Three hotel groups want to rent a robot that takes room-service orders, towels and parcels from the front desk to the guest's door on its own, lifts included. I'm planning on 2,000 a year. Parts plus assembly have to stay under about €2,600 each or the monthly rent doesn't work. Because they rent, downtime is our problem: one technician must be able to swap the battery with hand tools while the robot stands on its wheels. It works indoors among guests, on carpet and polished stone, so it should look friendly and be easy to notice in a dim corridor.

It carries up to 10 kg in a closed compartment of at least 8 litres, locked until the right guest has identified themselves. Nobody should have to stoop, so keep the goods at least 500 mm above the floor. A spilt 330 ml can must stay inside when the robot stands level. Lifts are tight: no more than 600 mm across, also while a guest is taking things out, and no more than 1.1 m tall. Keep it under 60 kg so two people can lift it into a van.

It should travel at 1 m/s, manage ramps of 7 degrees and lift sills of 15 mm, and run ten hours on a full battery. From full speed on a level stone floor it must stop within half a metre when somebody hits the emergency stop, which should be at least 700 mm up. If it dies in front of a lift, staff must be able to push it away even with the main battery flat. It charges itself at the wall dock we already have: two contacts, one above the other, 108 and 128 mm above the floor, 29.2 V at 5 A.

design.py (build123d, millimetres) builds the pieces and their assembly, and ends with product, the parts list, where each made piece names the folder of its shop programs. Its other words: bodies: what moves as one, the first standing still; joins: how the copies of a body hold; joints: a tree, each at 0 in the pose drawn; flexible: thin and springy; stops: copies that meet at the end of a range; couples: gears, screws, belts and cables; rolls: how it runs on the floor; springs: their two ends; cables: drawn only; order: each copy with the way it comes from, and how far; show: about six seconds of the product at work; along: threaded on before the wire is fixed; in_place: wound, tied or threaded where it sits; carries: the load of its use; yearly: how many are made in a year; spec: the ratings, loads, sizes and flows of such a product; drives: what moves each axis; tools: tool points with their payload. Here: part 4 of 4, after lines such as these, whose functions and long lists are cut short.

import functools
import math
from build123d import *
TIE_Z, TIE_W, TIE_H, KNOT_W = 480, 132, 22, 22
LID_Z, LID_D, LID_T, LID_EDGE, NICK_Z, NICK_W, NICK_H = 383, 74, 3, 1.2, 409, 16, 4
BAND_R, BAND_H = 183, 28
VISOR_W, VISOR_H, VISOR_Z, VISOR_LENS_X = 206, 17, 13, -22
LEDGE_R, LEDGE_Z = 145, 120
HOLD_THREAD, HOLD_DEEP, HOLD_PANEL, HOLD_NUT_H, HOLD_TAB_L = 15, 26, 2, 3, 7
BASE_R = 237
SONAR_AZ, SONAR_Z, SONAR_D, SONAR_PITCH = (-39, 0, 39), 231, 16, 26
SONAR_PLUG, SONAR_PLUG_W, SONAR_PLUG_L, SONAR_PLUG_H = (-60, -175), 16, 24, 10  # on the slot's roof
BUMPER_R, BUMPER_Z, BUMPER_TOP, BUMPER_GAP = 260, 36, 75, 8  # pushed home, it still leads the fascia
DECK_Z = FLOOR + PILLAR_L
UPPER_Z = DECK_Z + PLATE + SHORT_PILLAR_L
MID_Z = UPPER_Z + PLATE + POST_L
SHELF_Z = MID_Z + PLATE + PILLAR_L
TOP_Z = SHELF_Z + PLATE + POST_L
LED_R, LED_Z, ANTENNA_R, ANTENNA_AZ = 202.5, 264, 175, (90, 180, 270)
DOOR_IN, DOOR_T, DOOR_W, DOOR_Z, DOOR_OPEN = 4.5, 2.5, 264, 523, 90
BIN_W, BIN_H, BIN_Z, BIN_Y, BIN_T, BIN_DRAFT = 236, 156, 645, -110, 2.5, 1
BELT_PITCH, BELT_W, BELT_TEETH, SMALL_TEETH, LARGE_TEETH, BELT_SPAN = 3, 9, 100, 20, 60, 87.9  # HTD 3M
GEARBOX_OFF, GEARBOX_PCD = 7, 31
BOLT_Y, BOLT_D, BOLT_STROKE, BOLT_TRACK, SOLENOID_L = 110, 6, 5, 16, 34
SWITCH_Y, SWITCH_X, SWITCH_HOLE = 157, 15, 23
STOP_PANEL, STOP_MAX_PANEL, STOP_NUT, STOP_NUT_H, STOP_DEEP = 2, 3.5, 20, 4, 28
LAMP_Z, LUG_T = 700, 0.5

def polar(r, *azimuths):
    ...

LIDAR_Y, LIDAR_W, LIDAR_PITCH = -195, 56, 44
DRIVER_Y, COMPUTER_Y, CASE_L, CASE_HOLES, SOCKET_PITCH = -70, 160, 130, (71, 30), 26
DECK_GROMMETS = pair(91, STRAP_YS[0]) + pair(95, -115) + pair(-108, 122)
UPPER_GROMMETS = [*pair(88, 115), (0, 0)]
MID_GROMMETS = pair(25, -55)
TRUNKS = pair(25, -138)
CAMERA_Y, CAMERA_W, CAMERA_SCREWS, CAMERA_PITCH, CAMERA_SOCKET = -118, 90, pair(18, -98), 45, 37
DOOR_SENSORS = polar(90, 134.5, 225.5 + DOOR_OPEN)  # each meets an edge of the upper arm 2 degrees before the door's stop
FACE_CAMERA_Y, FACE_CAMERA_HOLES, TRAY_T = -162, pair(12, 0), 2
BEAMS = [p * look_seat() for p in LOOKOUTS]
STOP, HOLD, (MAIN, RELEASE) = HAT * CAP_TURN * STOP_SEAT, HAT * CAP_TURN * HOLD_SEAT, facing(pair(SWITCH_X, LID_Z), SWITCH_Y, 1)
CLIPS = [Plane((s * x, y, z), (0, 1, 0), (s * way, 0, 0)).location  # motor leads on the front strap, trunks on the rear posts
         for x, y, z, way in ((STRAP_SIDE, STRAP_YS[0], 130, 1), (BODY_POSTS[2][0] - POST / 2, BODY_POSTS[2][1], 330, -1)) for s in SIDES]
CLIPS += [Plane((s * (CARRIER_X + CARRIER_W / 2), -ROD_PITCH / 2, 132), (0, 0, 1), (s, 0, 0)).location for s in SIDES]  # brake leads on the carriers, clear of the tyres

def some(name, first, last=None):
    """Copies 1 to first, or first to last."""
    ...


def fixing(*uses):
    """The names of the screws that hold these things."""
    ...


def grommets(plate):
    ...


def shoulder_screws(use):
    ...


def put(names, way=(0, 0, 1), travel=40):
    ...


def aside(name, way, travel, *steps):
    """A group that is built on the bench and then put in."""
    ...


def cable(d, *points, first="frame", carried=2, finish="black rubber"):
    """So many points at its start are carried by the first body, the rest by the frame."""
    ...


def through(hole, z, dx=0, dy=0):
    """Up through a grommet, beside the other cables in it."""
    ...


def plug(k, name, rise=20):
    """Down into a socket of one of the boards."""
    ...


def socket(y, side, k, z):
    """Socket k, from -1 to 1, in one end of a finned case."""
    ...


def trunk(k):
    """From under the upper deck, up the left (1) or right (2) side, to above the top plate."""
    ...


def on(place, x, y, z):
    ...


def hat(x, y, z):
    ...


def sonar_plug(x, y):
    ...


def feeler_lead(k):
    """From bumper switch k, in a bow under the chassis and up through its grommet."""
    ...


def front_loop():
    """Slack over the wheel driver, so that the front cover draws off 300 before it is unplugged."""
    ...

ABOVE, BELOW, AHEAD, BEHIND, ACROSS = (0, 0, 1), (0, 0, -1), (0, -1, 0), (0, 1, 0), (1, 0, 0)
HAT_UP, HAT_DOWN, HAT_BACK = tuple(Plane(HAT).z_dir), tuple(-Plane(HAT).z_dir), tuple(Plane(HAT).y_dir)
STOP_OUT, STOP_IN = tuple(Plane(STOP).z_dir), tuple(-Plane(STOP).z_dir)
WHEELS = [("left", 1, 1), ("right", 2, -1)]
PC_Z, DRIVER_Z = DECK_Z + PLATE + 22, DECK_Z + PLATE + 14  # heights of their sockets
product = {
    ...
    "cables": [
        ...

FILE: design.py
        *[cable(3, *feeler_lead(3 + k), (s * 104, 166, 148), (s * 110, 142, 152), *through(DECK_GROMMETS[6 - k], DECK_Z, 3.5 * s, 5), (s * 106, 106, 222), (60 + 40 * s, 76, 220), *plug(1, f"bumper {k}"))
          for _, k, s in WHEELS],
        *[cable(3, *[(*polar(BASE_R - inward, a)[0], SONAR_Z) for inward in (20, 30)], *way, *[sonar_plug(s * (SONAR_PLUG_W / 2 + out), y) for out in (14, 0)])
          for a, s, y, way in zip(SONAR_AZ, (-1, 1, 1), (-2, -8, -2), ([(-110, -158, 228)], [(-12, -189, 228)], [(110, -155, 228), (60, -172, 225)]))],
        cable(5, *[sonar_plug(0, SONAR_PLUG_L / 2 + out) for out in (0, 6)], *front_loop(), *plug(1, "front sonars")),
        cable(4, *plug(0, "sensors")[::-1], (-110, 45, 222), (8, 66, 222), *plug(1, "supply")),
        cable(3, (30, DRIVER_Y + 47, DRIVER_Z), (28, -10, 195), (30, 20, 215), (60, 80, 218), *plug(1, "driver")),
        cable(4, (0, LIDAR_Y + LIDAR_W / 2, 182), (0, -152, 184), (0, -132, 206), (0, -105, 216), (8, -20, 216), (14, 60, 206), (2, 98, PC_Z + 1), (0, COMPUTER_Y - 43, PC_Z)),
        cable(4, *plug(0, "computer")[::-1], (-128, 100, 222), (-104, 142, 210), (-88, 158, PC_Z + 1), socket(COMPUTER_Y, -1, 0, PC_Z)),
        *[cable(3, *plug(1, name)[::-1], (76 + 24 * k, 108, 220), (100 + 6 * k, 140 + 22 * k, 210), (88, 158 + SOCKET_PITCH * k, PC_Z + 1), socket(COMPUTER_Y, 1, k, PC_Z))
          for k, name in enumerate(("computer", "sound"))],
        cable(2.5, *plug(1, "ring")[::-1], *through(UPPER_GROMMETS[0], UPPER_Z, 5, 2), (80, 140, 264), (30, 190, 257), (7, LED_R, 257), (0, LED_R + 1.2, LED_Z + 1)),
        *[cable(d, *plug(0, name)[::-1], *through(UPPER_GROMMETS[1], UPPER_Z, dx, dy), (x - 42, 112, 330), (x - 8, 106, LID_Z - 12), (x, SWITCH_Y - 33, LID_Z), (x, SWITCH_Y - 25, LID_Z))
          for name, d, x, dx, dy in (("switch", 4, SWITCH_X, 3, -5), ("release", 5, -SWITCH_X, -2, -5))],
        cable(5, *plug(0, "stop")[::-1], *through(UPPER_GROMMETS[1], UPPER_Z, -5), (-70, 110, 290), (-58, 76, 355), (-45, 30, 388), (-23, -42, 425), *through(MID_GROMMETS[1], MID_Z, 4),
              (-19, -88, 514), (-19, -125, 528), *through(TRUNKS[1], SHELF_Z, 4), *through(TRUNKS[1], TOP_Z, 4), hat(-34, -100, 45), hat(-60, 20, 50), hat(-10, 90, 60), hat(60, 60, 74),
              *[on(STOP, 0, 0, -STOP_DEEP - back) for back in (20, 0)]),
        cable(3, *[on(STOP, 0, -5, -STOP_DEEP - back) for back in (0, 10)], on(STOP, 0, -20, -STOP_DEEP - 24), *[on(HOLD, 0, 0, -HOLD_DEEP - HOLD_TAB_L - back) for back in (6, 0)]),  # two cores of the stop's lead
        cable(4, socket(COMPUTER_Y, 1, -1, PC_Z), (82, 129, 205), *through(UPPER_GROMMETS[0], UPPER_Z, -2, 4), (64, 106, 295), (58, 76, 355), (45, 30, 388), (23, -42, 425),
              *through(MID_GROMMETS[0], MID_Z, -4), (30, -66, TIE_Z + 3), *[(CAMERA_SOCKET, CAMERA_Y + dy, TIE_Z) for dy in (32, 20, -2)]),
        cable(6, *plug(0, "head")[::-1], (-105, 66, 230), (50, 102, 216), *trunk(1), (38, -110, 822), *plug(2, "trunk")),
        cable(6, socket(COMPUTER_Y, -1, -1, PC_Z), (-83, 127, 206), *trunk(2), hat(-45, -90, 60), hat(-45, -35, 85), hat(-45, -25, LEDGE_Z - 16)),
        cable(2.5, (0, BIN_Y - 11, LAMP_Z), (4, -132, LAMP_Z + 8), *through(TRUNKS[0], TOP_Z, -3.5), (44, -104, 812), *plug(2, "lamp")),
        cable(4, *plug(2, "display")[::-1], hat(60, -35, 80), hat(60, -25, LEDGE_Z - 16)),
        cable(3, (16, GEARBOX_OFF - BELT_SPAN, TOP_Z + 58), (32, -72, TOP_Z + 58), (38, -48, TOP_Z + 48), *plug(2, "motor")),
        cable(3, (15, GEARBOX_OFF - BELT_SPAN, TOP_Z + 64), (32, -70, TOP_Z + 66), (38, -38, TOP_Z + 56), *plug(2, "encoder")),
        *[cable(3, (x, y, TOP_Z + 14), (x, y, TOP_Z + 26), (x / 2 + 26, y / 2 + 10, TOP_Z + 48), *plug(2, f"sensor {k}")) for k, (x, y) in enumerate(DOOR_SENSORS, 1)],
        cable(3, (0, BOLT_Y, TOP_Z + 10), (0, BOLT_Y, TOP_Z + 24), (50, 70, TOP_Z + 56), *plug(2, "bolt")),
        cable(3, hat(VISOR_LENS_X, FACE_CAMERA_Y + 7, VISOR_Z), hat(VISOR_LENS_X, -140, VISOR_Z + 4), hat(0, -90, 75), hat(0, -35, 88), hat(0, -25, LEDGE_Z - 16)),
        *[cable(1.2, hat(x, y, BAND_H + 1), hat(0.9 * x, 0.9 * y, 50), hat(0.4 * x, 0.35 * y, 88), hat(0.3 * x, 0.25 * y, LEDGE_Z - 16)) for x, y in polar(ANTENNA_R, *ANTENNA_AZ)],
    ],
    # Service, with the robot on its wheels
    #   Two level screws out, and a base cover slides off over the bumper, and is unplugged from above. The reserve battery lies behind the front one.
    #   The pack's fuse and plugs lie behind the rear one; two more screws free the stop, and the pack pulls out by its loop.
    #   Boards, driver and computer: both covers off, the rising cables unplugged, and an angled key takes out the four screws under the short pillars.
    #     All from the upper deck up then lifts off in one piece, and the scanner deck lies open from above.
    #   Top panel: off its magnets with a suction cup; then cap (the stop's contacts unclip), band and head shells, for the door's drive and board and the cameras.
    #     With the door shut, a long screwdriver reaches the rear shell's two lower screws through top plate and shelf.
    #   The belt comes off over the shaft's end once the shaft housing is lifted. Collar, skirt and light ring come off only after the head's frame.
    "order": [
        put("Chassis-1"),
        put(some("Floor sensor", 3)), put(some("Nut M12", 3)), put(some("Nut M12", 4, 6), BELOW, 20),
        put(some("Small grommet", 5) + some("Angle bracket", 2) + shoulder_screws("chassis") + ["Reserve battery-1"]), put(fixing("stop angles", "reserve")),
        *[put([f"Bumper switch-{k}", f"Switch lever-{k}"], BELOW) for k in range(1, 6)],
        put(some("Bumper mount", 4), BELOW), put(fixing("bumper switches"), BELOW, 20),
        put(some("Pillar", 4)), put(fixing("base pillars"), BELOW, 20),
        *[put([f"Castor stem-{k}", f"Castor hood-{k}", *some("Castor wheel", 2 * k - 1, 2 * k)], BELOW) for k in range(1, 5)], put(some("Lock nut M10", 4)),
        put(some("Range sensor", 2) + some("Bump pad", 4)), put(fixing("range sensors")),
        *[step for side, k, _ in WHEELS for step in (
            *aside(f"{side} drive", ABOVE, 120, put(f"Wheel carrier-{k}"), put(some("Linear bush", 2 * k - 1, 2 * k), travel=70), put(f"Cable clip-{k + 4}", Plane(CLIPS[k + 3]).z_dir),
                   put([f"Hub stator-{k}", f"Hub brake-{k}", f"Hub rotor-{k}", f"Tyre-{k}", *some("Hub bearing", 2 * k - 1, 2 * k)], BELOW, 120), put(f"Axle clamp-{k}", BELOW), put(fixing(f"{side} clamp"), BELOW)),
            put(some("Guide rod", 2 * k - 1, 2 * k), travel=100), put(fixing(f"{side} rods"), BELOW, 20), put(f"Spring-{k}", travel=70),  # the bushes space the rods while they are tightened
            *aside(f"{side} bridge", ABOVE, 40, put(f"Spring bridge-{k}"), put([f"Spring seat-{k}", *some("Bump pad", 2 * k + 3, 2 * k + 4)], BELOW), put(fixing(f"{side} seat"))),
            put(fixing(f"{side} bridge")))],
        put("Battery tray-1", travel=120), put(fixing("tray")),
        *[step for k in (1, 2) for step in aside(f"strap {k}", ABOVE, 120, put(f"Battery strap-{k}"), put(f"Strap pad-{k}", BELOW))], put(fixing("straps")), put(some("Cable clip", 2)),
        *aside("deck", ABOVE, 40, put("Scanner deck-1"), put(grommets("Scanner deck")), put(some("Short pillar", 4) + ["Scanner-1", "Wheel driver-1", "Computer-1"] + some("Board standoff", 8)),
               put(some("Speaker", 2), BELOW), put(fixing("deck pillars", "scanner", "speakers"), BELOW), put(["Power board-1", "Sensor board-1"] + some("Angle bracket", 3, 6)),
               put(fixing("deck boards", "cases", "cover angles"))),
        put("Battery-1", BEHIND, 360), *aside("battery stop", BEHIND, 120, put("Battery stop-1"), put("Strap pad-3", AHEAD)), put(fixing("battery stop"), BEHIND),
        put(fixing("deck", "bridge ties")), *[put(f"Wheel cover-{k}", (s, 0, 0)) for _, k, s in WHEELS], put(shoulder_screws("wheel covers")),
        *aside("tower", ABOVE, 40, put("Upper deck-1"), put(grommets("Upper deck") + shoulder_screws("upper deck") + some("Post", 4)), put(fixing("body posts"), BELOW), put(some("Cable clip", 3, 4), travel=140)),
        put(fixing("upper deck")), put(some("Ring standoff", 4)), *aside("light", ABOVE, 220, put("Light ring-1"), put("LED ring-1", BELOW)), put(fixing("light ring")),
        *aside("waist", ABOVE, 120, put("Waist plate-1"), put(grommets("Waist plate")), put(some("Pillar", 5, 9) + ["Centre post-1"]), put(fixing("neck pillars", "neck studs"), BELOW),
               put("Switch bracket-1", BELOW), put(fixing("switch bracket")), *[put([f"{name} switch-1", f"{name} rocker-1"], BEHIND) for name in ("Main", "Release")]),
        put(fixing("waist plate")), put("Skirt-1", travel=300), put(some("Neck standoff", 4)), put("Switch lid-1", BEHIND),
        *aside("camera", ABOVE, 120, put("Camera bracket-1"), put("Depth camera-1", AHEAD), put(fixing("depth camera"), BEHIND)), put(fixing("camera bracket")),
        *[step for k, p in enumerate(BEAMS, 1) for step in (
            *aside(f"lookout {k}", ABOVE, 120, put(f"Floor bracket-{k}"), put(f"Stair sensor-{k}", Plane(p).z_dir), put(fixing(f"stair sensor {k}"), -Plane(p).z_dir)), put(fixing(f"floor bracket {k}")))],
        *aside("collar", ABOVE, 120, put("Collar-1"), put("Bow tie-1", BEHIND)), put("Neck ring-1", travel=60), put(fixing("neck ring")),
        *aside("lower pivot", ABOVE, 40, put("Bearing housing-1"), put(["Outer ring-1", "Inner ring-1"], BELOW), put("Lower arm-1", BELOW), put(fixing("lower housing"))), put("Spacer-1"),
        *aside("shelf", ABOVE, 40, put("Shelf-1"), put(grommets("Shelf") + some("Washer", 5, 6)), put(some("Door stop", 2), BELOW), put(fixing("door stops", "post keys")),
               put(some("Post", 5, 7)), put(fixing("head posts"), BELOW)),
        put(fixing("shelf", "centre post")), put(some("Slot nut", 2), travel=200), put(some("Slot nut", 3, 4), travel=200),
        *aside("bin", BEHIND, 300, put("Liner-1"), put(["Bin lamp-1", "Bin sill-1"], BEHIND), put("Nut M12-7", AHEAD)), put(some("Washer", 7, 10), BEHIND), put(fixing("liner"), BEHIND),
        *aside("door drive", ABOVE, 60, put("Shaft housing-1"), put(["Outer ring-3", "Inner ring-3"], BELOW), put("Spacer-2", BELOW), put(["Outer ring-2", "Inner ring-2"], BELOW),
               put("Top plate-1", BELOW), put(fixing("upper housing")), put(grommets("Top plate")),
               put(["Gear motor-1", "Gear motor shaft-1"]), put(fixing("gear motor"), BELOW), put("Small pulley-1", BELOW), put("Set screw M3-1", AHEAD),
               put(["Solenoid-1", "Solenoid plunger-1"], BELOW), put("Nut M12-8"), put(some("Door sensor", 2), travel=50), put(some("Nut M8", 2)), put(some("Nut M8", 3, 4), BELOW),
               *aside("upper pivot", BELOW, 80, put("Upper arm-1"), put("Door shaft-1"), put(fixing("door shaft"), BELOW), put("Large pulley-1", travel=60), put("Set screw M5-1", BEHIND)),
               {"put": ["Belt-1"], "in_place": "threaded"},  # it is endless: it is looped over both pulleys before the shaft enters its bearing
               put("Large washer-1"), put(fixing("shaft end")), put(some("Board standoff", 9, 12)), put("Door board-1"), put(fixing("door board"))),
        put(fixing("top plate")), put("Door-1", BEHIND, 100), put(some("Door washer", 2), BEHIND), put(fixing("door foot"), BEHIND), put(shoulder_screws("door")),
        put("Rear shell-1", BEHIND, 220), put(shoulder_screws("neck"), travel=30),
        *aside("face", AHEAD, 220, put("Face shell-1"), put(some("Eye", 2) + ["Smile-1"], AHEAD)), put(shoulder_screws("head")),
        *aside("band", ABOVE, 100, put("Band-1"), put("Visor-1", HAT_BACK), put(["Face camera-1", "Left cap bracket-1", "Right cap bracket-1"], HAT_DOWN),
               put(fixing("face camera") + some("Antenna", 3) + some("Cap pillar", 4), HAT_UP), put(fixing("cap pillars"), HAT_DOWN, 15)),
        put(fixing("cap brackets")),
        *aside("display", HAT_UP, 40, put("Display tray-1"), put(["Display-1"] + some("Magnet", 4), HAT_UP), put(fixing("display"), HAT_DOWN)),
        *aside("cap", HAT_UP, 120, put("Cap-1"), put("Bezel-1", HAT_UP), put(["Stop switch-1", "Stop plunger-1"], STOP_OUT), put(["Hold switch-1", "Hold button-1"], STOP_OUT),
               put(["Stop nut-1", "Hold nut-1"], STOP_IN), put("Stop contacts-1", STOP_IN)), put(fixing("cap"), HAT_UP),
        *aside("top", HAT_UP, 40, put("Top panel-1"), put(some("Magnet", 5, 8), HAT_DOWN), put("Warning label-1", HAT_UP)),
        *aside("front", AHEAD, 260, put("Front cover-1"), put(some("Corner window", 2), BEHIND), put("Sonar plug-1"), *[put(f"Sonar-{k}", (-x, -y, 0), 20) for k, (x, y) in enumerate(polar(1, *SONAR_AZ), 1)]),
        *aside("rear", BEHIND, 260, put("Rear cover-1"), put(["Sonar-4", "Dock receiver-1", "Dock plug-1"], AHEAD), put(some("Charging strip", 2), BEHIND),
               put(some("Contact sleeve", 2), AHEAD), put(some("Cable lug", 2), AHEAD), put(fixing("strips"), AHEAD)),
        put(some("Washer", 11, 12), AHEAD, 120), put(fixing("front cover"), AHEAD, 120), put(some("Washer", 13, 14), BEHIND), put(fixing("rear cover"), BEHIND),
        put("Bumper-1", BELOW, 90), put(some("Washer", 4), BELOW, 10), put(some("Lock nut M4", 4), BELOW, 10),
    ],
    "show": [
        {"move": {"roll": 500}, "seconds": 2},
        {"light": True, "seconds": 0.3},
        {"move": {"bolt": BOLT_STROKE}, "seconds": 0.2},
        {"move": {"door": DOOR_OPEN}, "seconds": 2},
        {"move": {"door": 0}, "seconds": 2},
        {"move": {"bolt": 0}, "seconds": 0.2},
        {"move": {f"swivel {k}": 180 for k in range(1, 5)}, "seconds": 0.5},
        {"move": {"roll": 0}, "seconds": 1.5},
    ],
    "spec": {"size": [2 * BUMPER_R, 2 * BUMPER_R, 970], "grams": 47000, "volts": 25.6, "watts": 50, "run_hours": 10},
}
